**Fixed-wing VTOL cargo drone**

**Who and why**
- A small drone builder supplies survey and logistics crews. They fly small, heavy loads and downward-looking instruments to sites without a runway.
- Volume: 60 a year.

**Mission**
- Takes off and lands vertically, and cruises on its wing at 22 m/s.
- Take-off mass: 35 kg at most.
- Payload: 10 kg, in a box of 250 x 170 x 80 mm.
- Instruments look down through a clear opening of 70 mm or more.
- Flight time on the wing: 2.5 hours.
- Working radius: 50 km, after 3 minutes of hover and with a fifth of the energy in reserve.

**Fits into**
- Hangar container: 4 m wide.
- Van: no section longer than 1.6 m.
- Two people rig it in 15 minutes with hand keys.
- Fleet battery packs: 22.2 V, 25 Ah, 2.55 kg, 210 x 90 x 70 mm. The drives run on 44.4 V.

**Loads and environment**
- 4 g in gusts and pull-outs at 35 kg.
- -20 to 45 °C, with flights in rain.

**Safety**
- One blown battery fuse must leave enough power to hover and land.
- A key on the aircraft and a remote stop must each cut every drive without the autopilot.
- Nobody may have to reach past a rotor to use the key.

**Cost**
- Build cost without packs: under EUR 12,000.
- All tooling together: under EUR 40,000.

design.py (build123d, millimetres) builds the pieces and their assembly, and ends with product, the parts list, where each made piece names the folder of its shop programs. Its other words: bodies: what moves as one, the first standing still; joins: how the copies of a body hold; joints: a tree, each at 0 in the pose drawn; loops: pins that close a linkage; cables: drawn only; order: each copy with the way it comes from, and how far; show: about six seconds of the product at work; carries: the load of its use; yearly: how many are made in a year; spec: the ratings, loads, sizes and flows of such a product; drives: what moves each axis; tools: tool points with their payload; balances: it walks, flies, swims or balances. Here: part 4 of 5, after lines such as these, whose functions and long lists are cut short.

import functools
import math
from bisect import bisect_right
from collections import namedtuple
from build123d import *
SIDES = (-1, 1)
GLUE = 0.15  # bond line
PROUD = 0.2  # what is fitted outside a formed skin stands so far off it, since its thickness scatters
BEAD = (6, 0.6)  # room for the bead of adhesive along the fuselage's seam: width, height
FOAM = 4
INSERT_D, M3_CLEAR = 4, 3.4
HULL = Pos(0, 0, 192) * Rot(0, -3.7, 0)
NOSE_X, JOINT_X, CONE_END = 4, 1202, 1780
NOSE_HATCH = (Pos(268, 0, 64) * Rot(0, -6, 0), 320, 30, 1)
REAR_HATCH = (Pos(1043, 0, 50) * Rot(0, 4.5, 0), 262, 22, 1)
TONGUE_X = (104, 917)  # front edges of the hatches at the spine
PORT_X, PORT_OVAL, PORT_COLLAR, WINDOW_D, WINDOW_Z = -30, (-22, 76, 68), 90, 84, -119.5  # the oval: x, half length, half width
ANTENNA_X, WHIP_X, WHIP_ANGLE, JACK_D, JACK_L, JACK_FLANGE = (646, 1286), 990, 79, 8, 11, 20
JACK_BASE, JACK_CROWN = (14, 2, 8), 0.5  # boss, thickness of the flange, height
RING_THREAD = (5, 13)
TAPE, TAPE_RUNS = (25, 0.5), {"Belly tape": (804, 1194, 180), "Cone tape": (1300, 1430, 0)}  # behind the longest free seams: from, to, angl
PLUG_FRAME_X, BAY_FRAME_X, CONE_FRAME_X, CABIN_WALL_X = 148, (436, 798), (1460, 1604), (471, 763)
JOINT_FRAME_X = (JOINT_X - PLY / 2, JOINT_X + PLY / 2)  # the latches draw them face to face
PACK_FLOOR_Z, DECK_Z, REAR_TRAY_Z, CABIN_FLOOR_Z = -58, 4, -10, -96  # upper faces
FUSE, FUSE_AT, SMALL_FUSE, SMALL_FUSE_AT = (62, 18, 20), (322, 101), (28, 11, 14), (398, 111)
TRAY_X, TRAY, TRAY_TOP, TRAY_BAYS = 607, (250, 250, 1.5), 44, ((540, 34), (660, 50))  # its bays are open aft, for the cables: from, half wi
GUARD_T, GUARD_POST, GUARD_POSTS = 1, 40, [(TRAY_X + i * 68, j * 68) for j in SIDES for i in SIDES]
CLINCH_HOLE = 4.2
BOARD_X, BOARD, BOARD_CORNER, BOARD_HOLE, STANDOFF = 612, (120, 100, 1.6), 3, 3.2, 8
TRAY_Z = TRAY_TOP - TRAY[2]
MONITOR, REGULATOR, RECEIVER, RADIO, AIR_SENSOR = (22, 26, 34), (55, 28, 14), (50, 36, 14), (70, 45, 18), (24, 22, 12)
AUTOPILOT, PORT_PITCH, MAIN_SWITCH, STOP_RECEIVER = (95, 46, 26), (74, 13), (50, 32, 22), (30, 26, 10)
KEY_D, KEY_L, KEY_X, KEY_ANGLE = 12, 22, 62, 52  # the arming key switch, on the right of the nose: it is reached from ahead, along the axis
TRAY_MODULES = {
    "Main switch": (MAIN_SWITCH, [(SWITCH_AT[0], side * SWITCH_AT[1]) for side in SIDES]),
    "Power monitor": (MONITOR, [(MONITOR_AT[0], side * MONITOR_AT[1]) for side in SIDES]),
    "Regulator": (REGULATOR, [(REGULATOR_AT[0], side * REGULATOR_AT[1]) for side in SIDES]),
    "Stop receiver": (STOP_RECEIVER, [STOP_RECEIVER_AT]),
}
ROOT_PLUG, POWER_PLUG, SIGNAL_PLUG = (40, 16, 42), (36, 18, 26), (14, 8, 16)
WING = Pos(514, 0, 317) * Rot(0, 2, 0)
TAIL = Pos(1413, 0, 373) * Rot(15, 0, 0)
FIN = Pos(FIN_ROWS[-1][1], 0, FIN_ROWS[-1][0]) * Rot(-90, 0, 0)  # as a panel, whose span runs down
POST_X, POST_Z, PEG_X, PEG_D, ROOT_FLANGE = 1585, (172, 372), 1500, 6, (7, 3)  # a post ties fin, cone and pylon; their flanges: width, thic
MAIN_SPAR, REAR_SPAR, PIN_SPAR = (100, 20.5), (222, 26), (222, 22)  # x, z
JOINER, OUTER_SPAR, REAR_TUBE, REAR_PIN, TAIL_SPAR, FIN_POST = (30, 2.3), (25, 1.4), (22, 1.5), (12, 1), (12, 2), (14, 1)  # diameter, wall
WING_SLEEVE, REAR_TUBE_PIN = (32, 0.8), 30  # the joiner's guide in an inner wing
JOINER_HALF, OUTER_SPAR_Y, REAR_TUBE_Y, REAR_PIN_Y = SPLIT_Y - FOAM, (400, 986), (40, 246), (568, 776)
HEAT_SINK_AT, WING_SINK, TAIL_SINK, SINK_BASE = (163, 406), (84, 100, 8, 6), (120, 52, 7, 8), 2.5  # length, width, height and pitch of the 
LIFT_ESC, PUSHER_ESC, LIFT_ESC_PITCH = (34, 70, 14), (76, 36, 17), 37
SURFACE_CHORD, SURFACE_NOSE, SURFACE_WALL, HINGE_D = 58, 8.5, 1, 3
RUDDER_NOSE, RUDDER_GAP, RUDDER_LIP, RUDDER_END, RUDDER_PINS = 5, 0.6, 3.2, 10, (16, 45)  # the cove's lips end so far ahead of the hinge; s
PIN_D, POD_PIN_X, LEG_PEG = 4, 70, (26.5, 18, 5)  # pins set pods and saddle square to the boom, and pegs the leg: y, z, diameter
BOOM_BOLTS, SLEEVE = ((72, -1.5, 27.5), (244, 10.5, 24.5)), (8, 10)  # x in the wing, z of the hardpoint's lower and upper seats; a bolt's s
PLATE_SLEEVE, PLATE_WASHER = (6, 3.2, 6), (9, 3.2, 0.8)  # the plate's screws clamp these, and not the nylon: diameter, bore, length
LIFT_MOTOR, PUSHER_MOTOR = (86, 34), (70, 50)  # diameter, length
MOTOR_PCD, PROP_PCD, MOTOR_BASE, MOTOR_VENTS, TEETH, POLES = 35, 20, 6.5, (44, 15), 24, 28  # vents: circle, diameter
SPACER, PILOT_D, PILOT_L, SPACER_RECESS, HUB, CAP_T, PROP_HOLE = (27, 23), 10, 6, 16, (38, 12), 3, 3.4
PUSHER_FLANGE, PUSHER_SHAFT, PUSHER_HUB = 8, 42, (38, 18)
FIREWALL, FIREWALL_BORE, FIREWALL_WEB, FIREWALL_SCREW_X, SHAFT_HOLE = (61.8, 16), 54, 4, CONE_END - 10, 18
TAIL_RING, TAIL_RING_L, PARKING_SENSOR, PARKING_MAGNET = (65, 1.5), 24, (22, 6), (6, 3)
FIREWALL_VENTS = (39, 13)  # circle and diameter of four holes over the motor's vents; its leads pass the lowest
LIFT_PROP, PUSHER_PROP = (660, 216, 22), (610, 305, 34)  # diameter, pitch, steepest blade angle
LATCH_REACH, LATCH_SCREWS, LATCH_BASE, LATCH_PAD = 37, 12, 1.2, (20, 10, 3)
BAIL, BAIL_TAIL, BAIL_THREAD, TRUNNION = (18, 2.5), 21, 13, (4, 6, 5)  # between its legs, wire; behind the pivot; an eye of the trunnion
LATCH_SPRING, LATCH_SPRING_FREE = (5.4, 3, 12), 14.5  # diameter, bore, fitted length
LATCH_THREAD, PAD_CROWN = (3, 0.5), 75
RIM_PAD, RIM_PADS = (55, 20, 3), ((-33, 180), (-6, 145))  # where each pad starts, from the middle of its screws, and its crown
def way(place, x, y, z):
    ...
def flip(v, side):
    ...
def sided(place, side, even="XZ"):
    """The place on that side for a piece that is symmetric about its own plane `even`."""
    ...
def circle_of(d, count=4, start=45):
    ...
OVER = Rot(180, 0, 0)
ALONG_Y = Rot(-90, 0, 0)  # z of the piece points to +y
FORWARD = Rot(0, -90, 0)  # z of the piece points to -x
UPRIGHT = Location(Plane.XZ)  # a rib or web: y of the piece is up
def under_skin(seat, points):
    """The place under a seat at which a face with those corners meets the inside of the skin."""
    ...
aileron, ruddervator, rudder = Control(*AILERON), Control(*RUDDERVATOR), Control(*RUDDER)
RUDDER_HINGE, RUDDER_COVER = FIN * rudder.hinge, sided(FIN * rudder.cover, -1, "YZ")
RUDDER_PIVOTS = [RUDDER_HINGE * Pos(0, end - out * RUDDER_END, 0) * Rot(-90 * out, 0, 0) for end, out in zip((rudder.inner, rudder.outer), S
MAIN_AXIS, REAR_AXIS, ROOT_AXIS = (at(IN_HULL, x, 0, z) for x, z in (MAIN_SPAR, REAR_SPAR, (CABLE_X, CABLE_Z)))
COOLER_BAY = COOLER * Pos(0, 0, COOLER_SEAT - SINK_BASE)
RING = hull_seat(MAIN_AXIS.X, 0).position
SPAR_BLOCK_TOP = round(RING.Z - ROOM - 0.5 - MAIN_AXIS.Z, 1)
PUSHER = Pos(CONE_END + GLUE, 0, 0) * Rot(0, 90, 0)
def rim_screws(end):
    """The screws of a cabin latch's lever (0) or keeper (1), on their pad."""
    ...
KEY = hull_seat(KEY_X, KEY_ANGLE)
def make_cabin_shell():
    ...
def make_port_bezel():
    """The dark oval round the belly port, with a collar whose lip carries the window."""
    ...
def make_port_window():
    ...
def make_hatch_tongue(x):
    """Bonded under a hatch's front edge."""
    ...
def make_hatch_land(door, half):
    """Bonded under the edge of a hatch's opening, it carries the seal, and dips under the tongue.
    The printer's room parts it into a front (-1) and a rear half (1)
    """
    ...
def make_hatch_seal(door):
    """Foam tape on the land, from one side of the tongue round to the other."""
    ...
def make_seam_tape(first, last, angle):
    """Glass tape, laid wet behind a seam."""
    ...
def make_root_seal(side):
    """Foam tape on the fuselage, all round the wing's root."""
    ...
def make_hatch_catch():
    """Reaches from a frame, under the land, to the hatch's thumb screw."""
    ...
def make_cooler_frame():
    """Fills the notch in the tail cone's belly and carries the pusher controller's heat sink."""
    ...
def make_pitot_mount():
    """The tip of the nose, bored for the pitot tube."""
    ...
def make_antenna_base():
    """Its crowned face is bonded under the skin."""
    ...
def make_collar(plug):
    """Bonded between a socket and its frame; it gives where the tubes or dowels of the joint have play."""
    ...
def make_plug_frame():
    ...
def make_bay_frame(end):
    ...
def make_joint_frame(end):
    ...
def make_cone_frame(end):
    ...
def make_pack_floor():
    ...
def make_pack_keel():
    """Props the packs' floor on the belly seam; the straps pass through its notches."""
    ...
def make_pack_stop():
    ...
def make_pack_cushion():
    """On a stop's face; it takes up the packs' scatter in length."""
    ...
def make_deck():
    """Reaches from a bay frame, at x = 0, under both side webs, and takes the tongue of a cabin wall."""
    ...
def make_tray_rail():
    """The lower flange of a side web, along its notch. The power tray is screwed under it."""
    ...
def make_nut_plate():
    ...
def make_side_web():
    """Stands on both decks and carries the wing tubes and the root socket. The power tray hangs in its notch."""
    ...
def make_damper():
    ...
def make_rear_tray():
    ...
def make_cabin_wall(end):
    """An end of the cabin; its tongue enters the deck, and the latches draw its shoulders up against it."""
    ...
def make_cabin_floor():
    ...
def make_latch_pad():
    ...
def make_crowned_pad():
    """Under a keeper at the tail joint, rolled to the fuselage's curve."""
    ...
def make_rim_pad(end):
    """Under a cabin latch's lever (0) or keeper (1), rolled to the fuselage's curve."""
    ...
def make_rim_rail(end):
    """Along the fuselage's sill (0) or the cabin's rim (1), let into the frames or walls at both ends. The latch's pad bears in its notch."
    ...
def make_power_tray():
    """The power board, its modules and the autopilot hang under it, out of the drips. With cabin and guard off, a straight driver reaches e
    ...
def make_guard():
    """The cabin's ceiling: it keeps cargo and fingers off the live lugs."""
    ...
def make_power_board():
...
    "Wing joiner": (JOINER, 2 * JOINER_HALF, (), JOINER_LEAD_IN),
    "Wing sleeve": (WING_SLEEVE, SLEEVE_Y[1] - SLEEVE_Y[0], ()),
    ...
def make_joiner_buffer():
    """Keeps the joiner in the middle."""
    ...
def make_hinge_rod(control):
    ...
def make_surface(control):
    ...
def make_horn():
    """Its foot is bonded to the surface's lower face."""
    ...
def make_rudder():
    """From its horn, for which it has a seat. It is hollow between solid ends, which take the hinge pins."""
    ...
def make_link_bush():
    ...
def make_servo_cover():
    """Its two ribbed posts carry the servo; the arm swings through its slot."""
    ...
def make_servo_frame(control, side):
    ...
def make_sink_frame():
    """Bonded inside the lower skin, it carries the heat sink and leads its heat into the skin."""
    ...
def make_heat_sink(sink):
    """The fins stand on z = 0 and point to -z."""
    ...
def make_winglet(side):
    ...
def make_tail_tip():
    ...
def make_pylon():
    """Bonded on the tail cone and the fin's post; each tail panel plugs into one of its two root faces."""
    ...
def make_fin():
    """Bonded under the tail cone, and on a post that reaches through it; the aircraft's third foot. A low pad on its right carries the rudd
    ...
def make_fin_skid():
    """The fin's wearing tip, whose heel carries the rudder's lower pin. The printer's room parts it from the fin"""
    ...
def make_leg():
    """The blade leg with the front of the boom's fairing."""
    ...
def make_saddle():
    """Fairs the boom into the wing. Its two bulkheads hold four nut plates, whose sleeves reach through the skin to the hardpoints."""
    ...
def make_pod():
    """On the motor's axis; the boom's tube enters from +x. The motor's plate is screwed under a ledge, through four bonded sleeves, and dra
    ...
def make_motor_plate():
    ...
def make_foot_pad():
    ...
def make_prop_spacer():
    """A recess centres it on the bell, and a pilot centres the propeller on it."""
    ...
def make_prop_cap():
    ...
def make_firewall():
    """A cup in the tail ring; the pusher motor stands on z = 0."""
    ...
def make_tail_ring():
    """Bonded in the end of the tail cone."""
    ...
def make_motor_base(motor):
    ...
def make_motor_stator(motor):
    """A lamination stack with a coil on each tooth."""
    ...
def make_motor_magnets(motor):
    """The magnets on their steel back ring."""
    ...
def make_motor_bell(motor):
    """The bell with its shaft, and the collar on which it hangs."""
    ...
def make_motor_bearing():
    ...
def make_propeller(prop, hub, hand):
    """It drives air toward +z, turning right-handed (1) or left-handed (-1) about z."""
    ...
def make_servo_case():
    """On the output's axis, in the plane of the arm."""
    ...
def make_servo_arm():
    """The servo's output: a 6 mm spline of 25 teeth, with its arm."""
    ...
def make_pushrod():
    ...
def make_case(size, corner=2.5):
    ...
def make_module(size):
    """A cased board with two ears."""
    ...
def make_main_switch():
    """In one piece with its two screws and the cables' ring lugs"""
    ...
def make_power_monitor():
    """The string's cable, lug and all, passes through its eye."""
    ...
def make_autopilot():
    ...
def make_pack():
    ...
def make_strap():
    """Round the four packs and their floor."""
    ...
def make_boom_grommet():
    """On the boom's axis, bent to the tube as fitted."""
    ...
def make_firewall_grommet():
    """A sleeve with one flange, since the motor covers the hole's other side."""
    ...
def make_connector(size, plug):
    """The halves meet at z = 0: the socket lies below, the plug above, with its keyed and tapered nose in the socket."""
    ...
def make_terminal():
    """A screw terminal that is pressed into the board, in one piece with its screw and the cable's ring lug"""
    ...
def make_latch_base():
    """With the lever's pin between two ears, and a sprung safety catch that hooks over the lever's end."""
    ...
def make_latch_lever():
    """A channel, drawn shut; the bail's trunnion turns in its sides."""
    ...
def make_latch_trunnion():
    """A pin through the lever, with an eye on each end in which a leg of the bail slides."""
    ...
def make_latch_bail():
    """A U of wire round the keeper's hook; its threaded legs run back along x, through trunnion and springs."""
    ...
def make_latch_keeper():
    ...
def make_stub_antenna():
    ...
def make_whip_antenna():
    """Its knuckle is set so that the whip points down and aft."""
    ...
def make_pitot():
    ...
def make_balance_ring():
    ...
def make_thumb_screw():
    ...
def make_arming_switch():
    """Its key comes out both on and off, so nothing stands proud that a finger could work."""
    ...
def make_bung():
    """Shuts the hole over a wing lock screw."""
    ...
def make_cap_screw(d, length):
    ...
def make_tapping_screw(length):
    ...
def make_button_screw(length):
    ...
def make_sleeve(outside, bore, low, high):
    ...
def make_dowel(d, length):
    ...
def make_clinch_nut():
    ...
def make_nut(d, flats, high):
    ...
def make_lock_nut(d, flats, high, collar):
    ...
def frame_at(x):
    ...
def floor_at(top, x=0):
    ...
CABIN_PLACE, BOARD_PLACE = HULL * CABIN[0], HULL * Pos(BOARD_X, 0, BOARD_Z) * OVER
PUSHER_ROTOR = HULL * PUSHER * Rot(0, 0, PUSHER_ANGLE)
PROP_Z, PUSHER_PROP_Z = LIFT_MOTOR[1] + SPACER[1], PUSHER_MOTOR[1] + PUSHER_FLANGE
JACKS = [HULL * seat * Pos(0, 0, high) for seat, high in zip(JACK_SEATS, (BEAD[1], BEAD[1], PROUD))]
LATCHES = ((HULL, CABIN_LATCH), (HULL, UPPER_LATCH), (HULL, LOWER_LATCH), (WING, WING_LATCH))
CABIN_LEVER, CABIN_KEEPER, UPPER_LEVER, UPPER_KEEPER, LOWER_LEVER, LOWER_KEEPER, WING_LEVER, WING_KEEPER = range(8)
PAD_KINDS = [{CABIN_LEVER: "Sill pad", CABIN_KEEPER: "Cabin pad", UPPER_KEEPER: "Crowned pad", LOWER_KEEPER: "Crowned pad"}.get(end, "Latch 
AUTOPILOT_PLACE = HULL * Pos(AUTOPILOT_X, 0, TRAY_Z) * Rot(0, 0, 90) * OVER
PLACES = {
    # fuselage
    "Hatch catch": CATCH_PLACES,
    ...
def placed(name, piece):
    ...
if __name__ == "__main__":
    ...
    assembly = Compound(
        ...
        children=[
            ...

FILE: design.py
            HULL * make_hatch_tongue(TONGUE_X[0]),  # Nose hatch tongue-1
            HULL * make_hatch_tongue(TONGUE_X[1]),  # Rear hatch tongue-1
            HULL * NOSE_HATCH[0] * make_hatch_land(NOSE_HATCH, -1),  # Nose hatch front land-1
            HULL * NOSE_HATCH[0] * make_hatch_land(NOSE_HATCH, 1),  # Nose hatch rear land-1
            HULL * REAR_HATCH[0] * make_hatch_land(REAR_HATCH, -1),  # Rear hatch front land-1
            HULL * REAR_HATCH[0] * make_hatch_land(REAR_HATCH, 1),  # Rear hatch rear land-1
            HULL * NOSE_HATCH[0] * make_hatch_seal(NOSE_HATCH),  # Nose hatch seal-1
            HULL * REAR_HATCH[0] * make_hatch_seal(REAR_HATCH),  # Rear hatch seal-1
            HULL * make_root_seal(-1),  # Root seal left-1
            HULL * make_root_seal(1),  # Root seal right-1
            HULL * make_seam_tape(*TAPE_RUNS["Belly tape"]),  # Belly tape-1
            HULL * make_seam_tape(*TAPE_RUNS["Cone tape"]),  # Cone tape-1
            *placed("Hatch catch", make_hatch_catch()),  # Hatch catch
            *placed("Hatch insert", make_sleeve(INSERT_D, 3, -4, 0)),  # Hatch insert
            *placed("Thumb screw", make_thumb_screw()),  # Thumb screw
            CABIN_PLACE * make_cabin_shell(),  # Cabin shell-1
            CABIN_PLACE * make_port_bezel(),  # Port bezel-1
            CABIN_PLACE * Pos(PORT_X, 0, WINDOW_Z) * make_port_window(),  # Port window-1
            floor_at(CABIN_FLOOR_Z) * make_cabin_floor(),  # Cabin floor-1
            frame_at(CABIN_WALL_X[0]) * make_cabin_wall(0),  # Cabin front wall-1
            frame_at(CABIN_WALL_X[1]) * make_cabin_wall(1),  # Cabin rear wall-1
            HULL * Pos(NOSE_X - GLUE, 0, 0) * FORWARD * make_pitot_mount(),  # Pitot mount-1
            HULL * FORWARD * make_pitot(),  # Pitot tube-1
            *placed("Antenna base", make_antenna_base()),  # Antenna base
            *placed("Stub antenna", make_stub_antenna()),  # Stub antenna
            JACKS[2] * make_whip_antenna(),  # Whip antenna-1
            frame_at(PLUG_FRAME_X) * make_plug_frame(),  # Plug frame-1
            frame_at(BAY_FRAME_X[0]) * make_bay_frame(0),  # Front bay frame-1
            frame_at(BAY_FRAME_X[1]) * make_bay_frame(1),  # Rear bay frame-1
            frame_at(JOINT_FRAME_X[0]) * make_joint_frame(0),  # Fuselage end frame-1
            frame_at(JOINT_FRAME_X[1]) * make_joint_frame(1),  # Cone front frame-1
            frame_at(CONE_FRAME_X[0]) * make_cone_frame(0),  # Cone middle frame-1
            frame_at(CONE_FRAME_X[1]) * make_cone_frame(1),  # Cone rear frame-1
            floor_at(PACK_FLOOR_Z) * make_pack_floor(),  # Pack floor-1
            HULL * UPRIGHT * make_pack_keel(),  # Pack keel-1
            *placed("Pack stop", make_pack_stop()),  # Pack stop
            *placed("Pack cushion", make_pack_cushion()),  # Pack cushion
            *placed("Deck", make_deck()),  # Deck
            *placed("Tray rail", make_tray_rail()),  # Tray rail
            *placed("Nut plate", make_nut_plate()),  # Nut plate
            *placed("Side web", make_side_web()),  # Side web
            *placed("Wing fitting", make_wing_fitting(JOINER)),  # Wing fitting
            floor_at(REAR_TRAY_Z) * make_rear_tray(),  # Rear tray-1
            HULL * Pos(MAIN_AXIS) * UPRIGHT * make_spar_block(),  # Spar block-1
            HULL * Pos(RING) * Pos(0, 0, BEAD[1]) * make_balance_ring(),  # Balance ring-1
            *placed("Wing lock", make_wing_lock()),  # Wing lock
            *placed("Wing lock insert", make_sleeve(5, 4, -6, 0)),  # Wing lock insert
            *placed("Wing lock screw", make_cap_screw(4, 35)),  # Wing lock screw
            *placed("Bung", make_bung()),  # Bung
            *placed("Tail dowel", make_dowel(8, 24)),  # Tail dowel
            *placed("Latch base", make_latch_base()),  # Latch base
            *placed("Latch lever", make_latch_lever()),  # Latch lever
            *placed("Latch trunnion", make_latch_trunnion()),  # Latch trunnion
            *placed("Latch bail", make_latch_bail()),  # Latch bail
            *placed("Latch spring", make_sleeve(*LATCH_SPRING[:2], 0, LATCH_SPRING[2])),  # Latch spring
            *placed("Latch nut", make_lock_nut(BAIL[1], 5, 2, 2.75)),  # Latch nut
            *placed("Latch keeper", make_latch_keeper()),  # Latch keeper
            *placed("Latch pad", make_latch_pad()),  # Latch pad
            *placed("Crowned pad", make_crowned_pad()),  # Crowned pad
            *placed("Sill pad", make_rim_pad(0)),  # Sill pad
            *placed("Cabin pad", make_rim_pad(1)),  # Cabin pad
            *placed("Sill rail", make_rim_rail(0)),  # Sill rail
            *placed("Cabin rail", make_rim_rail(1)),  # Cabin rail
            *placed("Latch screw", make_button_screw(8)),  # Latch screw
            *placed("Pack", make_pack()),  # Pack
            *placed("Pack strap", make_strap()),  # Pack strap
            *placed("String fuse", make_case(FUSE)),  # String fuse
            *placed("Avionics fuse", make_case(SMALL_FUSE)),  # Avionics fuse
            *placed("Power socket", make_connector(POWER_PLUG, 0)),  # Power socket
            *placed("Power plug", make_connector(POWER_PLUG, 1)),  # Power plug
            *placed("Root socket", make_connector(ROOT_PLUG, 0)),  # Root socket
            *placed("Root plug", make_connector(ROOT_PLUG, 1)),  # Root plug
            *placed("Signal socket", make_connector(SIGNAL_PLUG, 0)),  # Signal socket
            *placed("Signal plug", make_connector(SIGNAL_PLUG, 1)),  # Signal plug
            *placed("Root collar", make_collar(ROOT_PLUG)),  # Root collar
            PLACES["Power collar"][0] * make_collar(POWER_PLUG),  # Power collar-1
            *placed("Signal collar", make_collar(SIGNAL_PLUG)),  # Signal collar
            HULL * Pos(0, 0, TRAY_Z) * make_power_tray(),  # Power tray-1
            *placed("Tray screw", make_cap_screw(4, 12)),  # Tray screw
            *placed("Tray module screw", make_button_screw(6)),  # Tray module screw
            *placed("Tray nut", make_clinch_nut()),  # Tray nut
            *placed("Standoff", make_sleeve(CLINCH_HOLE, 3, 0, STANDOFF)),  # Standoff
            *placed("Guard post", make_sleeve(CLINCH_HOLE, 3, 0, GUARD_POST)),  # Guard post
            HULL * Pos(0, 0, TRAY_TOP - GUARD_POST) * make_guard(),  # Guard-1
            *placed("Guard screw", make_button_screw(6)),  # Guard screw
            BOARD_PLACE * make_power_board(),  # Power board-1
            *placed("Board screw", make_button_screw(8)),  # Board screw
            *placed("Terminal", make_terminal()),  # Terminal
            *placed("Main switch", make_main_switch()),  # Main switch
            PLACES["Stop receiver"][0] * make_module(STOP_RECEIVER),  # Stop receiver-1
            *placed("Power monitor", make_power_monitor()),  # Power monitor
            *placed("Regulator", make_module(REGULATOR)),  # Regulator
            *placed("Satellite receiver", make_module(RECEIVER)),  # Satellite receiver
            PLACES["Radio"][0] * make_module(RADIO),  # Radio-1
            PLACES["Airspeed sensor"][0] * make_module(AIR_SENSOR),  # Airspeed sensor-1
            *placed("Module screw", make_button_screw(12)),  # Module screw
            *placed("Module nut", make_lock_nut(3, 5.5, 2.4, 4)),  # Module nut
            AUTOPILOT_PLACE * make_damper(),  # Damper-1
            AUTOPILOT_PLACE * Pos(0, 0, FOAM) * make_autopilot(),  # Autopilot-1
            HULL * KEY * Pos(0, 0, PROUD) * make_arming_switch(),  # Arming switch-1
            HULL * under_skin(KEY, circle_of(20.8, 6, 0)) * OVER * make_nut(KEY_D, 18, 6),  # Switch nut-1
            WING * Pos(MAIN_SPAR[0], -JOINER_HALF, MAIN_SPAR[1]) * ALONG_Y * make_tube(*TUBES["Wing joiner"]),  # Wing joiner-1
            WING * make_skin("inner", 1, -1),  # Inner upper skin left-1
            WING * make_skin("inner", 1, 1),  # Inner upper skin right-1
            WING * make_skin("inner", -1, -1),  # Inner lower skin left-1
            WING * make_skin("inner", -1, 1),  # Inner lower skin right-1
            WING * make_skin("outer", 1, -1),  # Outer upper skin left-1
            WING * make_skin("outer", 1, 1),  # Outer upper skin right-1
            WING * make_skin("outer", -1, -1),  # Outer lower skin left-1
            WING * make_skin("outer", -1, 1),  # Outer lower skin right-1
            sided(TAIL, -1) * make_skin("tail", 1, -1),  # Tail upper skin left-1
            TAIL * make_skin("tail", 1, 1),  # Tail upper skin right-1
            sided(TAIL, -1) * make_skin("tail", -1, -1),  # Tail lower skin left-1
            TAIL * make_skin("tail", -1, 1),  # Tail lower skin right-1
            WING * make_winglet(-1),  # Winglet left-1
            WING * make_winglet(1),  # Winglet right-1
            *placed("Root rib", make_root_rib()),  # Root rib
            *placed("Root fitting", make_wing_fitting(WING_SLEEVE)),  # Root fitting
            *placed("Wing sleeve", make_tube(*TUBES["Wing sleeve"])),  # Wing sleeve
            *placed("Inner spar web", make_spar_web("inner")),  # Inner spar web
            *placed("Outer spar web", make_spar_web("outer")),  # Outer spar web
            *placed("Stringer", make_tube(*TUBES["Stringer"])),  # Stringer
            *placed("Inner rib", make_inner_rib(0)),  # Inner rib
            *placed("Second inner rib", make_inner_rib(1)),  # Second inner rib
            *placed("Third inner rib", make_inner_rib(2)),  # Third inner rib
            *placed("Inner joint rib", make_joint_rib(0)),  # Inner joint rib
            *placed("Outer joint rib", make_joint_rib(1)),  # Outer joint rib
            *placed("First outer rib", make_outer_rib(0)),  # First outer rib
            *placed("Second outer rib", make_outer_rib(1)),  # Second outer rib
            *placed("Third outer rib", make_outer_rib(2)),  # Third outer rib
            *placed("Tip rib", make_tip_rib()),  # Tip rib
            *placed("Inner hardpoint", make_hardpoint(-1)),  # Inner hardpoint
            *placed("Outer hardpoint", make_hardpoint(1)),  # Outer hardpoint
            *placed("False spar", make_false_spar()),  # False spar
            *placed("Outer spar", make_tube(*TUBES["Outer spar"])),  # Outer spar
            *placed("Inner nose tube", make_tube(*TUBES["Inner nose tube"])),  # Inner nose tube
            *placed("Outer nose tube", make_tube(*TUBES["Outer nose tube"])),  # Outer nose tube
            *placed("Joiner buffer", make_joiner_buffer()),  # Joiner buffer
            *placed("Rear tube", make_tube(*TUBES["Rear tube"])),  # Rear tube
            *placed("Rear tube pin", make_dowel(PIN_D, REAR_TUBE_PIN)),  # Rear tube pin
            *placed("Rear pin", make_tube(*TUBES["Rear pin"])),  # Rear pin
            *placed("Heat sink frame", make_sink_frame()),  # Heat sink frame
            *placed("Wing sink screw", make_cap_screw(2, 6)),  # Wing sink screw
            *placed("Wing heat sink", make_heat_sink(WING_SINK)),  # Wing heat sink
            *placed("Lift controller", make_case(LIFT_ESC)),  # Lift controller
            *placed("Heat sink screw", make_tapping_screw(9.5)),  # Heat sink screw
            HULL * make_cooler_frame(),  # Cooler frame-1
            HULL * COOLER_BAY * make_heat_sink(TAIL_SINK),  # Tail heat sink-1
            HULL * COOLER_BAY * Pos(0, 0, SINK_BASE) * make_case(PUSHER_ESC),  # Pusher controller-1
            Pos() * make_pylon(),  # Tail pylon-1
            Pos() * make_fin(),  # Ventral fin-1
            Pos() * make_fin_skid(),  # Fin skid-1
            Pos(POST_X, 0, POST_Z[0]) * make_tube(*TUBES["Fin post"]),  # Fin post-1
            *placed("Tail root rib", make_tail_root_rib()),  # Tail root rib
            *placed("Tail spar", make_tube(*TUBES["Tail spar"])),  # Tail spar
            *placed("Tail pin", make_dowel(6, 30)),  # Tail pin
            *placed("Tail tip", make_tail_tip()),  # Tail tip
            *placed("Tail lock washer", make_sleeve(9, 4.3, 0, 0.8)),  # Tail lock washer
            *placed("Tail lock screw", make_cap_screw(4, 20)),  # Tail lock screw
            *placed("Aileron", make_surface(aileron)),  # Aileron
            *placed("Aileron hinge rod", make_hinge_rod(aileron)),  # Aileron hinge rod
            *placed("Aileron inner lug", make_hinge_lug(aileron, 0)),  # Aileron inner lug
            *placed("Aileron outer lug", make_hinge_lug(aileron, 1)),  # Aileron outer lug
            *placed("Aileron middle lug", make_middle_lug()),  # Aileron middle lug
            *placed("Ruddervator", make_surface(ruddervator)),  # Ruddervator
            *placed("Ruddervator hinge rod", make_hinge_rod(ruddervator)),  # Ruddervator hinge rod
            *placed("Ruddervator inner lug", make_hinge_lug(ruddervator, 0)),  # Ruddervator inner lug
            *placed("Ruddervator outer lug", make_hinge_lug(ruddervator, 1)),  # Ruddervator outer lug
            RUDDER_HINGE * make_rudder(),  # Rudder-1
            RUDDER_PIVOTS[0] * make_dowel(HINGE_D, RUDDER_PINS[0]),  # Rudder upper pin-1
            RUDDER_PIVOTS[1] * make_dowel(HINGE_D, RUDDER_PINS[1]),  # Rudder lower pin-1
            WING * make_servo_frame(aileron, -1),  # Aileron servo frame left-1
            WING * make_servo_frame(aileron, 1),  # Aileron servo frame right-1
            sided(TAIL, -1) * make_servo_frame(ruddervator, -1),  # Ruddervator servo frame left-1
            TAIL * make_servo_frame(ruddervator, 1),  # Ruddervator servo frame right-1
            *placed("Horn", make_horn()),  # Horn
            *placed("Servo cover", make_servo_cover()),  # Servo cover
            *placed("Cover screw", make_tapping_screw(6.5)),  # Cover screw
            *placed("Servo", make_servo_case()),  # Servo
            *placed("Servo arm", make_servo_arm()),  # Servo arm
            *placed("Servo screw", make_tapping_screw(6.5)),  # Servo screw
            *placed("Pushrod", make_pushrod()),  # Pushrod
            *placed("Link bush", make_link_bush()),  # Link bush
            *placed("Link screw", make_cap_screw(2, 10)),  # Link screw
            *placed("Link nut", make_lock_nut(2, 4, 1.6, 2.2)),  # Link nut
            *placed("Boom tube", make_tube(*TUBES["Boom tube"])),  # Boom tube
            *placed("Boom grommet", make_boom_grommet()),  # Boom grommet
            *placed("Leg", make_leg()),  # Leg
            *placed("Foot pad", make_foot_pad()),  # Foot pad
            *placed("Saddle", make_saddle()),  # Saddle
            *placed("Saddle pin", make_dowel(PIN_D, 12)),  # Saddle pin
            *placed("Bolt sleeve", make_sleeve(SLEEVE[0], 4.3, 0, SLEEVE[1])),  # Bolt sleeve
            *placed("Front boom bolt", make_cap_screw(4, 45)),  # Front boom bolt
            *placed("Rear boom bolt", make_cap_screw(4, 30)),  # Rear boom bolt
            *placed("Motor pod", make_pod()),  # Motor pod
            *placed("Pod pin", make_dowel(PIN_D, 45)),  # Pod pin
            *placed("Motor plate", make_motor_plate()),  # Motor plate
            *placed("Motor plate sleeve", make_sleeve(*PLATE_SLEEVE[:2], 0, PLATE_SLEEVE[2])),  # Motor plate sleeve
            *placed("Motor plate washer", make_sleeve(*PLATE_WASHER[:2], 0, PLATE_WASHER[2])),  # Motor plate washer
            *placed("Motor plate screw", make_cap_screw(3, 12)),  # Motor plate screw
            *placed("Lift motor screw", make_cap_screw(4, 10)),  # Lift motor screw
            *placed("Lift motor base", make_motor_base(LIFT_MOTOR)),  # Lift motor base
            *placed("Lift motor stator", make_motor_stator(LIFT_MOTOR)),  # Lift motor stator
            *placed("Lift motor bearing", make_motor_bearing()),  # Lift motor bearing
            *placed("Lift motor bell", make_motor_bell(LIFT_MOTOR)),  # Lift motor bell
            *placed("Lift motor magnets", make_motor_magnets(LIFT_MOTOR)),  # Lift motor magnets
            *placed("Propeller spacer", make_prop_spacer()),  # Propeller spacer
            *placed("Clockwise propeller", make_propeller(LIFT_PROP, HUB, 1)),  # Clockwise propeller
            *placed("Anticlockwise propeller", make_propeller(LIFT_PROP, HUB, -1)),  # Anticlockwise propeller
            *placed("Propeller cap", make_prop_cap()),  # Propeller cap
            *placed("Propeller screw", make_cap_screw(3, 45)),  # Propeller screw
            HULL * PUSHER * make_tail_ring(),  # Tail ring-1
            HULL * PUSHER * make_firewall(),  # Firewall-1
            HULL * PUSHER * Pos(FIREWALL_VENTS[0] / 2, 0, -FIREWALL_WEB) * make_firewall_grommet(),  # Firewall grommet-1
            HULL * PUSHER * Pos(0, 0, -FIREWALL_WEB) * OVER * make_sleeve(PARKING_SENSOR[0], 0, 0, PARKING_SENSOR[1]),  # Parking sensor-1
            PUSHER_ROTOR * Pos(0, 0, 1 - PARKING_MAGNET[1]) * make_sleeve(PARKING_MAGNET[0], 0, 0, PARKING_MAGNET[1]),  # Parking magnet-1
            *placed("Firewall screw", make_button_screw(6)),  # Firewall screw
            *placed("Pusher motor screw", make_cap_screw(4, 10)),  # Pusher motor screw
            HULL * PUSHER * make_motor_base(PUSHER_MOTOR),  # Pusher motor base-1
            HULL * PUSHER * make_motor_stator(PUSHER_MOTOR),  # Pusher motor stator-1
            *placed("Pusher motor bearing", make_motor_bearing()),  # Pusher motor bearing
            PUSHER_ROTOR * make_motor_bell(PUSHER_MOTOR),  # Pusher motor bell-1
            PUSHER_ROTOR * make_motor_magnets(PUSHER_MOTOR),  # Pusher motor magnets-1
            PUSHER_ROTOR * Pos(0, 0, PUSHER_PROP_Z) * make_propeller(PUSHER_PROP, PUSHER_HUB, 1),  # Pusher propeller-1
            PUSHER_ROTOR * Pos(0, 0, PUSHER_PROP_Z + PUSHER_HUB[1]) * make_sleeve(16, 8.4, 0, 1.6),  # Pusher washer-1
            PUSHER_ROTOR * Pos(0, 0, PUSHER_PROP_Z + PUSHER_HUB[1] + 1.6) * make_lock_nut(8, 13, 6.8, 9.2),  # Pusher nut-1
        ]
    )


# ---------------------------------------------------------------- pieces

NAMED_SIDES = ((-1, "left"), (1, "right"))
SKINS = [f"{panel} {face} skin {word}" for panel in ("Inner", "Outer", "Tail") for face in ("upper", "lower") for _, word in NAMED_SIDES]
LANDS = [f"{door} hatch {half} land" for door in ("Nose", "Rear") for half in ("front", "rear")]
SHOP_PIECES = (
    ("ASA", "white plastic", ["Fuselage left", "Fuselage right", "Tail cone left", "Tail cone right", "Nose hatch", "Rear hatch", "Cabin shell", *SKINS[8:], "Aileron", "Ruddervator"]),
    ("aluminium 6061-T6", "white paint", SKINS[:8]),
    ("PA12", "white paint", ["Winglet left", "Winglet right", "Tail tip", "Tail pylon", "Ventral fin", "Fin skid", "Rudder", "Leg", "Saddle", "Motor pod"]),
    ("PA12", "white plastic", ["Nose hatch tongue", "Rear hatch tongue", *LANDS, "Hatch catch", "Wing lock", "Cooler frame"]),
    ("PA12", "white plastic", [f"{surface} servo frame {word}" for surface in ("Aileron", "Ruddervator") for _, word in NAMED_SIDES]),
    ("PA12", "black plastic", ["Port bezel", "Servo cover", "Horn"]),
    ("plywood", "plywood", ["Plug frame", "Front bay frame", "Rear bay frame", "Fuselage end frame", "Cone front frame", "Cone middle frame", "Cone rear frame"]),
    ("plywood", "plywood", ["Pack floor", "Pack keel", "Pack stop", "Deck", "Tray rail", "Side web", "Rear tray", "Cabin floor", "Cabin front wall", "Cabin rear wall"]),
    ("plywood", "plywood", ["Root rib", "Inner rib", "Second inner rib", "Third inner rib", "Inner joint rib", "Outer joint rib", "Inner spar web", "Outer spar web"]),
    ("plywood", "plywood", ["First outer rib", "Second outer rib", "Third outer rib", "Tip rib", "False spar", "Tail root rib"]),
    ("plywood", "plywood", ["Aileron inner lug", "Aileron middle lug", "Aileron outer lug", "Ruddervator inner lug", "Ruddervator outer lug"]),
    ("aluminium 7075-T6", "aluminium", ["Wing joiner", "Outer spar", "Rear tube", "Rear pin", "Tail spar", "Fin post"]),
    ("aluminium 7075-T6", "white paint", ["Boom tube"]),
    ("aluminium 6061-T6", "aluminium", ["Inner hardpoint", "Outer hardpoint", "Spar block", "Motor plate", "Firewall", "Antenna base", "Pitot mount", "Propeller spacer", "Latch pad"]),
    ("aluminium 6061-T6", "aluminium", ["Inner nose tube", "Outer nose tube", "Stringer", "Wing sleeve", "Wing fitting", "Root fitting", "Heat sink frame", "Nut plate", "Tail ring", "Crowned pad"]),
    ("aluminium 6061-T6", "black anodised", ["Wing heat sink", "Tail heat sink", "Propeller cap"]),
    ("aluminium 5052-H32", "aluminium", ["Power tray"]),
    ("stainless steel 304", "stainless steel", ["Aileron hinge rod", "Ruddervator hinge rod"]),
    ("brass C360", "brass", ["Link bush"]),
    ("PC", "#cfc8c0 plastic", ["Port window"]),
    ("PC V0", "clear", ["Guard"]),
    ("rubber", "grey rubber", ["Foot pad"]),
    ("rubber", "black rubber", ["Root collar", "Power collar", "Signal collar"]),
    ("foam", "black foam", ["Damper", "Pack cushion", "Joiner buffer"]),
    ("FR4", "green", ["Power board"]),
    ("aluminium 6061-T6", "aluminium", ["Sill pad", "Cabin pad"]),
    ("plywood", "plywood", ["Sill rail", "Cabin rail"]),
)
# Locking: thread lock on the propeller, motor and board screws; a nylon patch on other machine screws that have no lock nut, since thread lock crazes ASA
STANDARD_PARTS = {
    "TAPPING 2.2x6.5": ["Cover screw", "Servo screw"],
    "TAPPING 2.2x9.5": ["Heat sink screw"],
    "ISO4762 M2x6": ["Wing sink screw"],
    "ISO4762 M2x10": ["Link screw"],
    "ISO4762 M3x12": ["Motor plate screw"],
    "ISO4762 M3x45": ["Propeller screw"],
    "ISO4762 M4x10": ["Lift motor screw", "Pusher motor screw"],
    "ISO4762 M4x12": ["Tray screw"],
    "ISO4762 M4x20": ["Tail lock screw"],
    "ISO4762 M4x30": ["Rear boom bolt"],
    "ISO4762 M4x35": ["Wing lock screw"],
    "ISO4762 M4x45": ["Front boom bolt"],
    "ISO7380 M3x6": ["Firewall screw", "Tray module screw", "Guard screw"],
    "ISO7380 M3x8": ["Board screw", "Latch screw"],
    "ISO7380 M3x12": ["Module screw"],
    "ISO10511 M2": ["Link nut"],
    "ISO10511 M2.5": ["Latch nut"],
    "ISO10511 M3": ["Module nut"],
    "CLINCH M3": ["Tray nut"],
    "ISO7040 M8": ["Pusher nut"],
    "ISO4035 M12x0.75": ["Switch nut"],
    "ISO7089 M4": ["Tail lock washer"],
    "ISO7089 M8": ["Pusher washer"],
    "ISO2338 3x16": ["Rudder upper pin"],
    "ISO2338 3x45": ["Rudder lower pin"],
    "ISO2338 4x12": ["Saddle pin"],
    "ISO2338 4x30": ["Rear tube pin"],
    "ISO2338 4x45": ["Pod pin"],
    "ISO2338 6x30": ["Tail pin"],
    "ISO2338 8x24": ["Tail dowel"],
    "INSERT M3x4": ["Hatch insert"],
    "INSERT M4x6": ["Wing lock insert"],
    "MAGNET 6x3": ["Parking magnet"],
    "STANDOFF M3x8": ["Standoff"],
    "STANDOFF M3x40": ["Guard post"],
}


def xyz(v):
    return [round(u, 4) for u in v]


def thread(male, d, pitch, start, end, points=((0, 0),)):
    return [{"male": male, "d": d, "pitch": pitch, "from": [x, y, start], "to": [x, y, end]} for x, y in points]


def bought(what, finish, material, grams, threads=()):
    return {"bought": what, "finish": finish, "material": material, "grams": grams} | ({"threads": threads} if threads else {})


def motor_parts(name, what, grams, bell_threads):
    looks = (("base", "black anodised", "aluminium"), ("stator", "copper", "steel"), ("bearing", "steel", "steel"), ("magnets", "steel", "steel"), ("bell", "black anodised", "aluminium"))
    threads = {"base": thread(False, 4, 0.7, 0, MOTOR_BASE, circle_of(MOTOR_PCD)), "bell": bell_threads}
    return {f"{name} motor {part}": bought(what, finish, material, mass, threads.get(part, ())) for (part, finish, material), mass in zip(looks, grams)}


SERVO_NAME, LATCH_NAME = "digital wing servo 7.4 V 2.4 N m with magnetic encoder", "stainless sprung and adjustable draw latch with safety catch"
BAIL_THREADS = [{"male": True, "d": BAIL[1], "pitch": 0.45, "from": [-BAIL_TAIL, y, 0], "to": [BAIL_THREAD - BAIL_TAIL, y, 0]} for y in (-BAIL[0] / 2, BAIL[0] / 2)]
pieces = {name: {"folder": name.lower().replace(" ", "_"), "material": material, "finish": finish} for material, finish, names in SHOP_PIECES for name in names}
pieces |= {name: {"bought": standard} for standard, names in STANDARD_PARTS.items() for name in names}
pieces |= motor_parts("Lift", "brushless outrunner motor 86 x 34, 160 rpm/V, 50 V 3 kW", (70, 230, 10, 90, 150), thread(False, 3, 0.5, LIFT_MOTOR[1] - 7.5, LIFT_MOTOR[1], circle_of(PROP_PCD)))
pieces |= motor_parts("Pusher", "brushless outrunner motor 70 x 50, 180 rpm/V, 50 V 3.5 kW", (80, 310, 10, 110, 180), thread(True, 8, 1.25, PUSHER_PROP_Z + PUSHER_HUB[1] - 4, PUSHER_PROP_Z + PUSHER_SHAFT))
pieces |= {
    "Clockwise propeller": bought("carbon propeller 26 x 8.5 CW", "black plastic", "carbon fibre", 75),
    "Anticlockwise propeller": bought("carbon propeller 26 x 8.5 CCW", "black plastic", "carbon fibre", 75),
    "Pusher propeller": bought("carbon propeller 24 x 12", "black plastic", "carbon fibre", 130),
    "Lift controller": bought("brushless speed controller 12S 50 V 100 A", "black anodised", "aluminium", 90),
    "Pusher controller": bought("brushless speed controller 12S 50 V 120 A with propeller parking", "black anodised", "aluminium", 150),
    "Parking sensor": bought("potted magnetic angle sensor 5 V", "black plastic", "ABS", 4),
    "Servo": bought(SERVO_NAME, "black anodised", "aluminium", 42),
    "Servo arm": bought(SERVO_NAME, "aluminium", "aluminium", 4),
    "Pushrod": bought("M3 pushrod with two rod ends, 77 between centres", "steel", "steel", 7),
    "Pack": bought("lithium battery pack 6S 22.2 V 25 Ah with protection and thermistor", "#2a3f66 plastic", "lithium cells", 2550),
    "Pack strap": bought("hook-and-loop strap 25 mm", "black fabric", "webbing", 14) | {"flexible": True},
    "String fuse": bought("bolt-down fuse 58 V 150 A in a covered holder", "black plastic", "PA6", 40),
    "Avionics fuse": bought("blade fuse 58 V 5 A in a sealed holder", "black plastic", "PA6", 6),
    "Boom grommet": bought("rubber grommet for a 20 hole", "black rubber", "rubber", 1),
    "Firewall grommet": bought("flanged rubber grommet for a 13 hole", "black rubber", "rubber", 0.5),
    "Bung": bought("rubber blanking plug for a 12 hole", "white rubber", "rubber", 0.8),
    "Nose hatch seal": bought("self-adhesive foam tape 5 x 2.4, 1060 long", "black foam", "foam", 2),
    "Rear hatch seal": bought("self-adhesive foam tape 5 x 2.4, 880 long", "black foam", "foam", 1.6),
    **{f"Root seal {word}": bought("self-adhesive closed-cell EPDM foam tape 9 x 3, 780 long", "white foam", "foam", 3) for _, word in NAMED_SIDES},
    "Belly tape": bought("glass tape 25 mm, 390 long", "white fabric", "glass fibre", 8) | {"flexible": True},
    "Cone tape": bought("glass tape 25 mm, 130 long", "white fabric", "glass fibre", 3) | {"flexible": True},
    "Bolt sleeve": bought("aluminium spacer 8 x 4.3 x 10", "aluminium", "aluminium", 1),
    "Motor plate sleeve": bought("aluminium spacer 6 x 3.2 x 6", "aluminium", "aluminium", 0.35),
    "Motor plate washer": bought("large washer ISO 7093, 9 x 3.2 x 0.8", "stainless steel", "stainless steel", 0.35),
    "Power socket": bought("two-pole anti-spark socket 200 A, 10 mm contacts", "black plastic", "PA6", 22),
    "Power plug": bought("two-pole plug 200 A, 10 mm contacts", "black plastic", "PA6", 20),
    "Root socket": bought("mixed connector socket, 2 x 200 A and 9 signal contacts", "black plastic", "PA6", 38),
    "Root plug": bought("mixed connector plug, 2 x 200 A and 9 signal contacts", "black plastic", "PA6", 36),
    "Signal socket": bought("6-way signal socket 7 A", "black plastic", "PA6", 2),
    "Signal plug": bought("6-way signal plug 7 A", "black plastic", "PA6", 2),
    "Terminal": bought("press-fit board terminal M6 250 A with ring lug", "tin", "brass", 22),
    "Main switch": bought("potted solid-state main switch 60 V 200 A with M6 ring lugs, minus lead, soft start, enable loop and 12 V outlet", "black anodised", "aluminium", 88),
    "Stop receiver": bought("potted remote stop receiver 12 V with two supplies and two latching relays", "dark grey plastic", "ABS", 12),
    "Power monitor": bought("through-hole Hall current sensor 200 A with voltage sense lead, potted", "black plastic", "ABS", 45),
    "Regulator": bought("potted step-down regulator 60 V to 5.3 V 3 A and 7.4 V 10 A, with ideal diodes", "black anodised", "aluminium", 45),
    "Satellite receiver": bought("RTK satellite receiver 5 V", "dark grey plastic", "aluminium", 38),
    "Radio": bought("data and control radio 5 V 1 W", "dark grey plastic", "aluminium", 75),
    "Airspeed sensor": bought("digital airspeed sensor 5 V", "black plastic", "ABS", 9),
    "Autopilot": bought("autopilot 5 V with two supply inputs, inertial sensors, barometer and compass", "#d9661f plastic", "aluminium", 95),
    "Arming switch": bought("two-pole key switch 12 mm, IP65, key free in both positions", "stainless steel", "zinc", 14, thread(True, KEY_D, 0.75, 0, -KEY_L)),
    "Stub antenna": bought("helical satellite antenna, M8 stud with lead", "black plastic", "ABS", 18, thread(True, JACK_D, 1.25, 0, -JACK_L)),

    "Whip antenna": bought("radio whip antenna with knuckle, M8 stud with lead", "black plastic", "ABS", 16, thread(True, JACK_D, 1.25, 0, -JACK_L)),
    "Pitot tube": bought("pitot-static tube 6 x 208", "aluminium", "aluminium", 14),
    "Balance ring": bought("eye bolt M5 x 12", "stainless steel", "stainless steel", 6, thread(True, 5, 0.8, 0, -12)),
    "Thumb screw": bought("thumb screw M3 x 10 with nylon patch", "aluminium", "aluminium", 1.5, thread(True, 3, 0.5, 0, -10)),
    "Latch base": bought(LATCH_NAME, "stainless steel", "stainless steel", 3),
    "Latch lever": bought(LATCH_NAME, "stainless steel", "stainless steel", 3.5),
    "Latch trunnion": bought(LATCH_NAME, "stainless steel", "stainless steel", 1.8),
    "Latch bail": bought("stainless U-bail M2.5 for a draw latch", "stainless steel", "stainless steel", 5, BAIL_THREADS),
    "Latch spring": bought(f"stainless compression spring 1.2 x {LATCH_SPRING[0]}, 7 coils, free length {LATCH_SPRING_FREE}, 35 N/mm", "stainless steel", "stainless spring steel 301", 1),
    "Latch keeper": bought("stainless hook keeper for a draw latch", "stainless steel", "stainless steel", 2.5),
}
pieces["Latch pad"]["threads"] = pieces["Crowned pad"]["threads"] = thread(False, *LATCH_THREAD, 0, -LATCH_PAD[2], [(k * LATCH_SCREWS / 2, 0) for k in SIDES])
pieces["Sill pad"]["threads"], pieces["Cabin pad"]["threads"] = (thread(False, *LATCH_THREAD, 0, -RIM_PAD[2], rim_screws(end)) for end in (0, 1))
pieces["Antenna base"]["threads"] = thread(False, JACK_D, 1.25, 0, JACK_BASE[2])
pieces["Spar block"]["threads"] = [{"male": False, "d": RING_THREAD[0], "pitch": 0.8, "from": [0, SPAR_BLOCK_TOP, 0], "to": [0, SPAR_BLOCK_TOP - RING_THREAD[1], 0]}]


# ---------------------------------------------------------------- joins and order of assembly


def lot(name, k=0, of=1):
    """The k-th of so many equal shares of a piece's copies."""
    count = len(PLACES.get(name, [None])) // of
    return [f"{name}-{k * count + n + 1}" for n in range(count)]


def lots(names, k=0, of=1):
    return [copy for name in names for copy in lot(name, k, of)]


def put(copies, frame=None, direction=(0, 0, 1), travel=40, side=1):
    """A step of the order. Without a frame, the copies come along the first one's own axis."""
    copies = [copies] if isinstance(copies, str) else copies
    if frame is None:
        name, number = copies[0].rsplit("-", 1)
        frame, side = PLACES[name][int(number) - 1], 1
    return {"put": copies, "from": xyz(flip(way(frame, *direction), side)), "travel": travel}


def path(*moves):
    return [xyz(way(HULL, *move)) for move in moves]


def first(*copies):
    return {"put": list(copies)}


def group(name, *steps):
    return {"group": name, "steps": list(steps)}


joins = []


def join(kind, these, those):
    joins.extend([a, b, kind] for a in these for b in those)


glue = functools.partial(join, "glue")
AFT, FORE, RIGHT, LEFT, ABOVE, BELOW = (1, 0, 0), (-1, 0, 0), (0, 1, 0), (0, -1, 0), (0, 0, 1), (0, 0, -1)
OUTBOARD, INBOARD = RIGHT, LEFT
HALVES, CONE_HALVES = lots(["Fuselage left", "Fuselage right"]), lots(["Tail cone left", "Tail cone right"])
BAY_FRAMES = lots(["Front bay frame", "Rear bay frame"])


def latch_ends(k, shell, *which):
    """Bonds the pads of those levers and keepers into a shell of the left (0) or right side (1), and screws them on."""
    count = 2 * len(LATCHES)
    for n in [k * count + m for m in which]:
        kinds = (2 * PAD_KINDS)[: n + 1]
        pad = f"{kinds[-1]}-{kinds.count(kinds[-1])}"
        glue([shell], [pad])
        yield put(pad, direction=BELOW, travel=20)
        yield put(lots(["Latch keeper"] if n % 2 else ["Latch base", "Latch lever", "Latch trunnion"], n // 2, count))
        yield from (put(screw, travel=20) for screw in lot("Latch screw", n, 2 * count))


def floating(frame, collar, socket):
    """A socket in its soft collar, from the side where its plug will be."""
    glue([collar], [frame, socket])
    return put(collar), put(socket, travel=60)


def modules(names, share):
    """Bolts those modules to their floor."""
    return put(lots(names)), put(lot("Module screw")[share]), put(lot("Module nut")[share])


def power_tray():
    """Built on the bench, with the links from its switches to its board."""
    clinched = lots(["Standoff", "Guard post", "Tray nut"])
    glue(lot("Damper"), lots(["Power tray", "Autopilot"]))  # self-adhesive on both faces, and peeled off for a change
    join("press", lot("Power tray"), clinched)  # self-clinching
    join("press", lot("Power board"), lot("Terminal"))
    yield first("Power tray-1")
    yield put(clinched, HULL, ABOVE, 50)
    yield group("power", first("Power board-1"), put(lot("Terminal"), HULL, BELOW))
    yield from (put(copies, HULL, BELOW, 60) for copies in ("@power", lot("Board screw"), lots(TRAY_MODULES), lot("Tray module screw"), "Damper-1", "Autopilot-1"))


def fuselage():
    lands = lots(LANDS)
    glue(lot("Side web"), BAY_FRAMES + lot("Deck"))
    glue(lot("Pack floor"), lots(["Plug frame", "Front bay frame", "Pack keel", "Pack stop", "String fuse", "Avionics fuse"]))
    glue(lot("Pack keel"), lots(["Plug frame", "Front bay frame"]))
    for stop, cushion in zip(lot("Pack stop"), lot("Pack cushion")):
        glue([stop], [cushion])
    glue(lot("Rear tray"), lots(["Rear bay frame", "Fuselage end frame"]))
    glue(HALVES, BAY_FRAMES + lands + lots(["Plug frame", "Fuselage end frame", "Pack floor", "Pack keel", "Rear tray", "Pitot mount", "Belly tape"]) + ["Antenna base-1"])
    glue(HALVES[:1], HALVES[1:] + ["Antenna base-3"])
    glue(lot("Nose hatch seal"), lands[:2])
    glue(lot("Rear hatch seal"), lands[2:])
    glue(lot("Pitot mount"), lot("Pitot tube"))
    glue(lot("Plug frame"), lot("Power plug")[:4])
    glue(lot("Fuselage end frame"), lot("Hatch catch")[1::2])
    glue(lot("Front bay frame"), lot("Hatch catch")[::2])
    yield first("Wing joiner-1")
    yield put("Spar block-1", HULL, RIGHT, 620)
    for k, (side, word) in enumerate(NAMED_SIDES):
        web, fitting, rail, lock, insert, collar, socket = lots(["Side web", "Wing fitting", "Tray rail", "Wing lock", "Wing lock insert", "Root collar", "Root socket"], k, 2)
        nut_plates = lot("Nut plate", 4 + k, 6)
        glue([web], [fitting, rail, HALVES[k]])
        glue([fitting], [lock])
        glue([rail], nut_plates)
        glue([HALVES[k]], lot(f"Root seal {word}"))
        join("press", [lock], [insert])  # a knurled insert, melted in
        yield group(f"{word} lock", first(lock), put(insert))
        inboard = [put(copy, WING, INBOARD, 40, side) for copy in (fitting, f"@{word} lock")]
        yield group(f"{word} web", first(web), put(rail, HULL, BELOW, 60), put(nut_plates, HULL, INBOARD, 20, side), *inboard, *floating(web, collar, socket))
        yield put(f"@{word} web", HULL, OUTBOARD, 560, side)
    for k, (deck, frame) in enumerate(zip(lot("Deck"), BAY_FRAMES)):
        glue([deck], [frame])
        yield put(deck, HULL, BELOW, 60)
        yield put(frame, HULL, (FORE, AFT)[k])
    for side, half, rail, pad in zip(SIDES, HALVES, lot("Sill rail"), lot("Sill pad")):
        glue([rail], [*BAY_FRAMES, half, pad])
        yield put(rail, HULL, OUTBOARD, 40, side)
    yield group("pack floor", first("Pack floor-1"), put(lots(["Pack stop", "String fuse", "Avionics fuse"]), HULL), put(lot("Pack cushion"), HULL), put("Pack keel-1", HULL, BELOW))
    yield put("@pack floor", HULL, FORE)
    yield group("plug frame", first("Plug frame-1"), put(lot("Power plug")[:4], HULL, FORE), *modules(["Airspeed sensor"], slice(6, 8)))
    yield put("@plug frame", HULL, FORE)
    yield group("rear tray", first("Rear tray-1"), *modules(["Satellite receiver", "Radio"], slice(0, 6)))
    yield put("@rear tray", HULL, AFT)
    end = "Fuselage end frame-1"
    yield group("end frame", first(end), *floating(end, "Power collar-1", "Power socket-5"), *floating(end, "Signal collar-5", "Signal socket-5"))
    yield put("@end frame", HULL, AFT)
    inside = put("Antenna base-3", travel=20), put("Antenna base-1", travel=20), *(put(copy, HULL, RIGHT, 160) for copy in [*lands, "Belly tape-1"])
    yield group("left half", first(HALVES[0]), *latch_ends(0, HALVES[0], CABIN_LEVER, UPPER_KEEPER, LOWER_LEVER), *inside)
    yield put("@left half", HULL, LEFT, 760)
    key = put("Arming switch-1", HULL * KEY), put("Switch nut-1", HULL * KEY, BELOW, 25)
    yield group("right half", first(HALVES[1]), *latch_ends(1, HALVES[1], CABIN_LEVER, UPPER_KEEPER, LOWER_LEVER), *key)
    yield put("@right half", HULL, RIGHT, 620)
    for catch, insert in zip(lot("Hatch catch"), lot("Hatch insert")):
        join("press", [catch], [insert])  # a knurled insert, melted in
        yield group(catch.lower(), first(catch), put(insert))
        yield {"put": [f"@{catch.lower()}"], "path": path((-40, 0, 0), (0, 0, 60))}
    yield put(lots(["Nose hatch seal", "Rear hatch seal"]), HULL, ABOVE, 100)
    yield from (put(f"Root seal {word}-1", HULL, OUTBOARD, 560, side) for side, word in NAMED_SIDES)
    yield group("power tray", *power_tray())
    yield put("@power tray", HULL, BELOW, 220)
    yield put(lot("Tray screw"))  # then the lugs of the strings, wings and pusher, also from below
    yield put("Guard-1", HULL, BELOW, 180)
    yield put(lot("Guard screw"))
    yield put("Pitot mount-1", HULL, FORE)
    yield put("Pitot tube-1", HULL, FORE)
    yield put("Balance ring-1", HULL)
    yield put("Stub antenna-1")
    yield put("Whip antenna-1", JACKS[2])


def motor(name, k=0, of=1):
    return lots([f"{name} motor {part}" for part in ("base", "stator", "bearing", "magnets", "bell")], k, of)


def fin():
    """The rudder hangs on its upper pin; the lower one is pushed up through the skid, and the foot pad covers it."""
    horn = lot("Horn")[-1]
    glue(lot("Rudder"), [horn, "Rudder upper pin-1"])
    glue(lot("Fin skid"), lot("Rudder lower pin"))
    yield first("Ventral fin-1")
    yield group("rudder", first("Rudder-1"), put(horn, direction=BELOW, travel=20), put("Rudder upper pin-1", RUDDER_PIVOTS[0]))
    yield put("@rudder", RUDDER_PIVOTS[1], travel=200)
    yield put("Fin skid-1", Pos(), BELOW)
    yield put("Rudder lower pin-1", RUDDER_PIVOTS[1], travel=60)
    yield put("Foot pad-3", Pos(), BELOW)
    yield put("Fin post-1", Pos(), ABOVE, 120)
    yield from linkage(4, FIN, rudder, -1)


def tail_cone():
    frames, pylon = lots(["Cone front frame", "Cone middle frame", "Cone rear frame"]), "Tail pylon-1"
    glue(CONE_HALVES, frames + lots(["Cooler frame", "Tail ring", "Cone tape", "Tail pylon", "Ventral fin", "Fin post"]) + ["Antenna base-2"])
    glue(CONE_HALVES[:1], CONE_HALVES[1:])
    glue(frames[:1], lot("Tail dowel") + ["Power plug-5", "Signal plug-5"])
    glue(lot("Tail heat sink"), lot("Pusher controller"))  # heat-conducting adhesive
    glue(lot("Fin skid"), ["Ventral fin-1", "Foot pad-3"])
    glue(lot("Fin post"), ["Ventral fin-1", pylon])
    yield first(CONE_HALVES[0])
    yield from latch_ends(0, CONE_HALVES[0], UPPER_LEVER, LOWER_KEEPER)
    yield group("cone frame", first(frames[0]), put(lot("Tail dowel") + ["Power plug-5", "Signal plug-5"], HULL, AFT))
    yield put("@cone frame", HULL, RIGHT, 120)
    yield put(frames[1:] + lots(["Cooler frame", "Tail ring", "Cone tape"]) + ["Antenna base-2"], HULL, RIGHT, 120)
    yield group("cone right", first(CONE_HALVES[1]), *latch_ends(1, CONE_HALVES[1], UPPER_LEVER, LOWER_KEEPER))
    yield put("@cone right", HULL, RIGHT, 120)
    yield group("fin", *fin())
    yield put("@fin", Pos(), BELOW, 160)
    yield group("pylon", first(pylon), *(step for n in (2, 4) for step in floating(pylon, f"Signal collar-{n}", f"Signal socket-{n}")))
    yield put("@pylon", Pos(), ABOVE, 60)
    yield group("cooler", first("Tail heat sink-1"), put("Pusher controller-1", HULL * COOLER_BAY))
    yield put("@cooler", HULL * COOLER_BAY, BELOW)
    yield put(lot("Heat sink screw"))
    glue(lot("Firewall"), lots(["Firewall grommet", "Parking sensor"]))
    glue(lot("Pusher motor bell"), lot("Parking magnet"))
    yield group("pusher motor", first(*motor("Pusher")), put("Parking magnet-1", HULL, FORE))
    yield group("pusher", first("Firewall-1"), put(lots(["Firewall grommet", "Parking sensor"]), HULL, FORE), put("@pusher motor", HULL, AFT), put(lot("Pusher motor screw")))
    yield put("@pusher", HULL, AFT)
    yield from (put(screw) for screw in lot("Firewall screw"))
    yield put("Stub antenna-2")


def linkage(n, panel, control, side):
    """The servo on its cover, and the rod from its arm to the horn."""
    share = functools.partial(lot, k=n, of=5)
    hinge = panel * control.hinge
    yield group(f"servo {n + 1}", first(*share("Servo cover")), put(share("Servo") + share("Servo arm"), panel * control.cover, ABOVE, 40, side), put(share("Servo screw"), travel=15))
    yield put(f"@servo {n + 1}", panel * control.cover, BELOW, 40, side)
    yield put(share("Cover screw"))
    for name in ("Pushrod", "Link bush", "Link screw"):
        yield put(share(name), hinge, OUTBOARD, 20, side)
    yield put(share("Link nut"), hinge, INBOARD, 10, side)


def surface(name, n, panel, control, side, skins):
    """A control surface on its rod between two lugs."""
    k = n // 2
    blank, rod, *lugs = lots([name, f"{name} hinge rod", f"{name} inner lug", f"{name} outer lug"], k, 2)
    horn, = lot("Horn", n, 5)
    glue(lugs, skins)
    glue(lugs[:1], [rod])
    glue([blank], [horn])
    yield group(f"surface {n + 1}", first(blank), put(horn, panel * control.horn, BELOW, 20, side))
    yield put(f"@surface {n + 1}", panel * control.hinge, AFT, 80, side)
    yield put(rod, panel * control.hinge, OUTBOARD, control.length + 60, side)


def skins_of(panel, word):
    lower, upper = lots([f"{panel} lower skin {word}", f"{panel} upper skin {word}"])
    glue([lower], [upper])
    return [lower, upper]


def tail_panel(k, side, word):
    """Bonded up on the waxed pylon, with its spar locked in: so spar, pin and plug are set by the holes that they go back into."""
    skins, hinge, n = skins_of("Tail", word), TAIL * ruddervator.hinge, 2 * k + 1
    rib, spar, pin, tip, *lugs = lots(["Tail root rib", "Tail spar", "Tail pin", "Tail tip", "Ruddervator inner lug", "Ruddervator outer lug"], k, 2)
    plug, frame = f"Signal plug-{n + 1}", f"Ruddervator servo frame {word}-1"
    glue([rib], skins + [spar, pin, plug])
    glue([tip], skins)
    glue([frame], skins[:1])
    yield put(spar, hinge, OUTBOARD, 60, side)
    yield from (put(lot(name, k, 2)) for name in ("Tail lock washer", "Tail lock screw"))
    yield group(f"{word} tail root", first(rib), put([pin, plug], hinge, INBOARD, 40, side))
    yield from (put(copies, hinge, OUTBOARD, 380, side) for copies in (f"@{word} tail root", lugs))
    yield group(f"{word} tail bottom", first(skins[0]), put(frame, TAIL, ABOVE, 40, side))
    yield put(f"@{word} tail bottom", TAIL, BELOW, 40, side)
    yield from surface("Ruddervator", n, TAIL, ruddervator, side, skins)
    yield put(skins[1], TAIL, ABOVE, 40, side)
    yield put(tip, hinge, OUTBOARD, 60, side)
    yield from linkage(n, TAIL, ruddervator, side)


def outer_wing(k, side, word):
    skins, n = skins_of("Outer", word), 2 * k
    ribs, middle_lugs = lots(["Outer joint rib", "First outer rib", "Second outer rib", "Third outer rib", "Tip rib"], k, 2), lot("Aileron middle lug", k, 2)
    spar, nose, pin, false_spar, *lugs = lots(["Outer spar", "Outer nose tube", "Rear pin", "False spar", "Aileron inner lug", "Aileron outer lug"], k, 2)
    plug, frame, winglet = f"Signal plug-{n + 1}", f"Aileron servo frame {word}-1", f"Winglet {word}-1"
    web, tubes = lot("Outer spar web", k, 2), lot("Stringer", k, 2)
    glue(skins, ribs + web + [nose, false_spar, winglet])
    glue(web, ribs)
    glue(tubes, ribs[:4] + skins[1:])
    glue(ribs[:1], [plug] + lot("Joiner buffer", k, 2))
    glue([spar], ribs[:3])
    glue([pin], ribs[:2])
    glue(ribs[-1:], [winglet])
    glue([false_spar], middle_lugs)
    glue([frame], skins[:1])
    inboard = put(spar, WING, INBOARD, 600, side), put([pin, plug] + lot("Joiner buffer", k, 2), WING, INBOARD, 240, side)
    yield first(skins[0])
    yield group(f"{word} outer frame", first(*web), put(ribs, WING, BELOW), *inboard, put(tubes, WING))
    yield put(lugs + [nose, frame], WING)
    yield put(f"@{word} outer frame", WING, ABOVE, 60)
    yield group(f"{word} false spar", first(false_spar), put(middle_lugs, WING * aileron.hinge, AFT, 20, side))
    yield put(f"@{word} false spar", WING)
    yield from surface("Aileron", n, WING, aileron, side, skins)
    yield group(f"{word} outer top", first(skins[1]), *latch_ends(k, skins[1], WING_LEVER))
    yield put(f"@{word} outer top", WING)
    yield put(winglet, WING, OUTBOARD, 40, side)
    yield from linkage(n, WING, aileron, side)
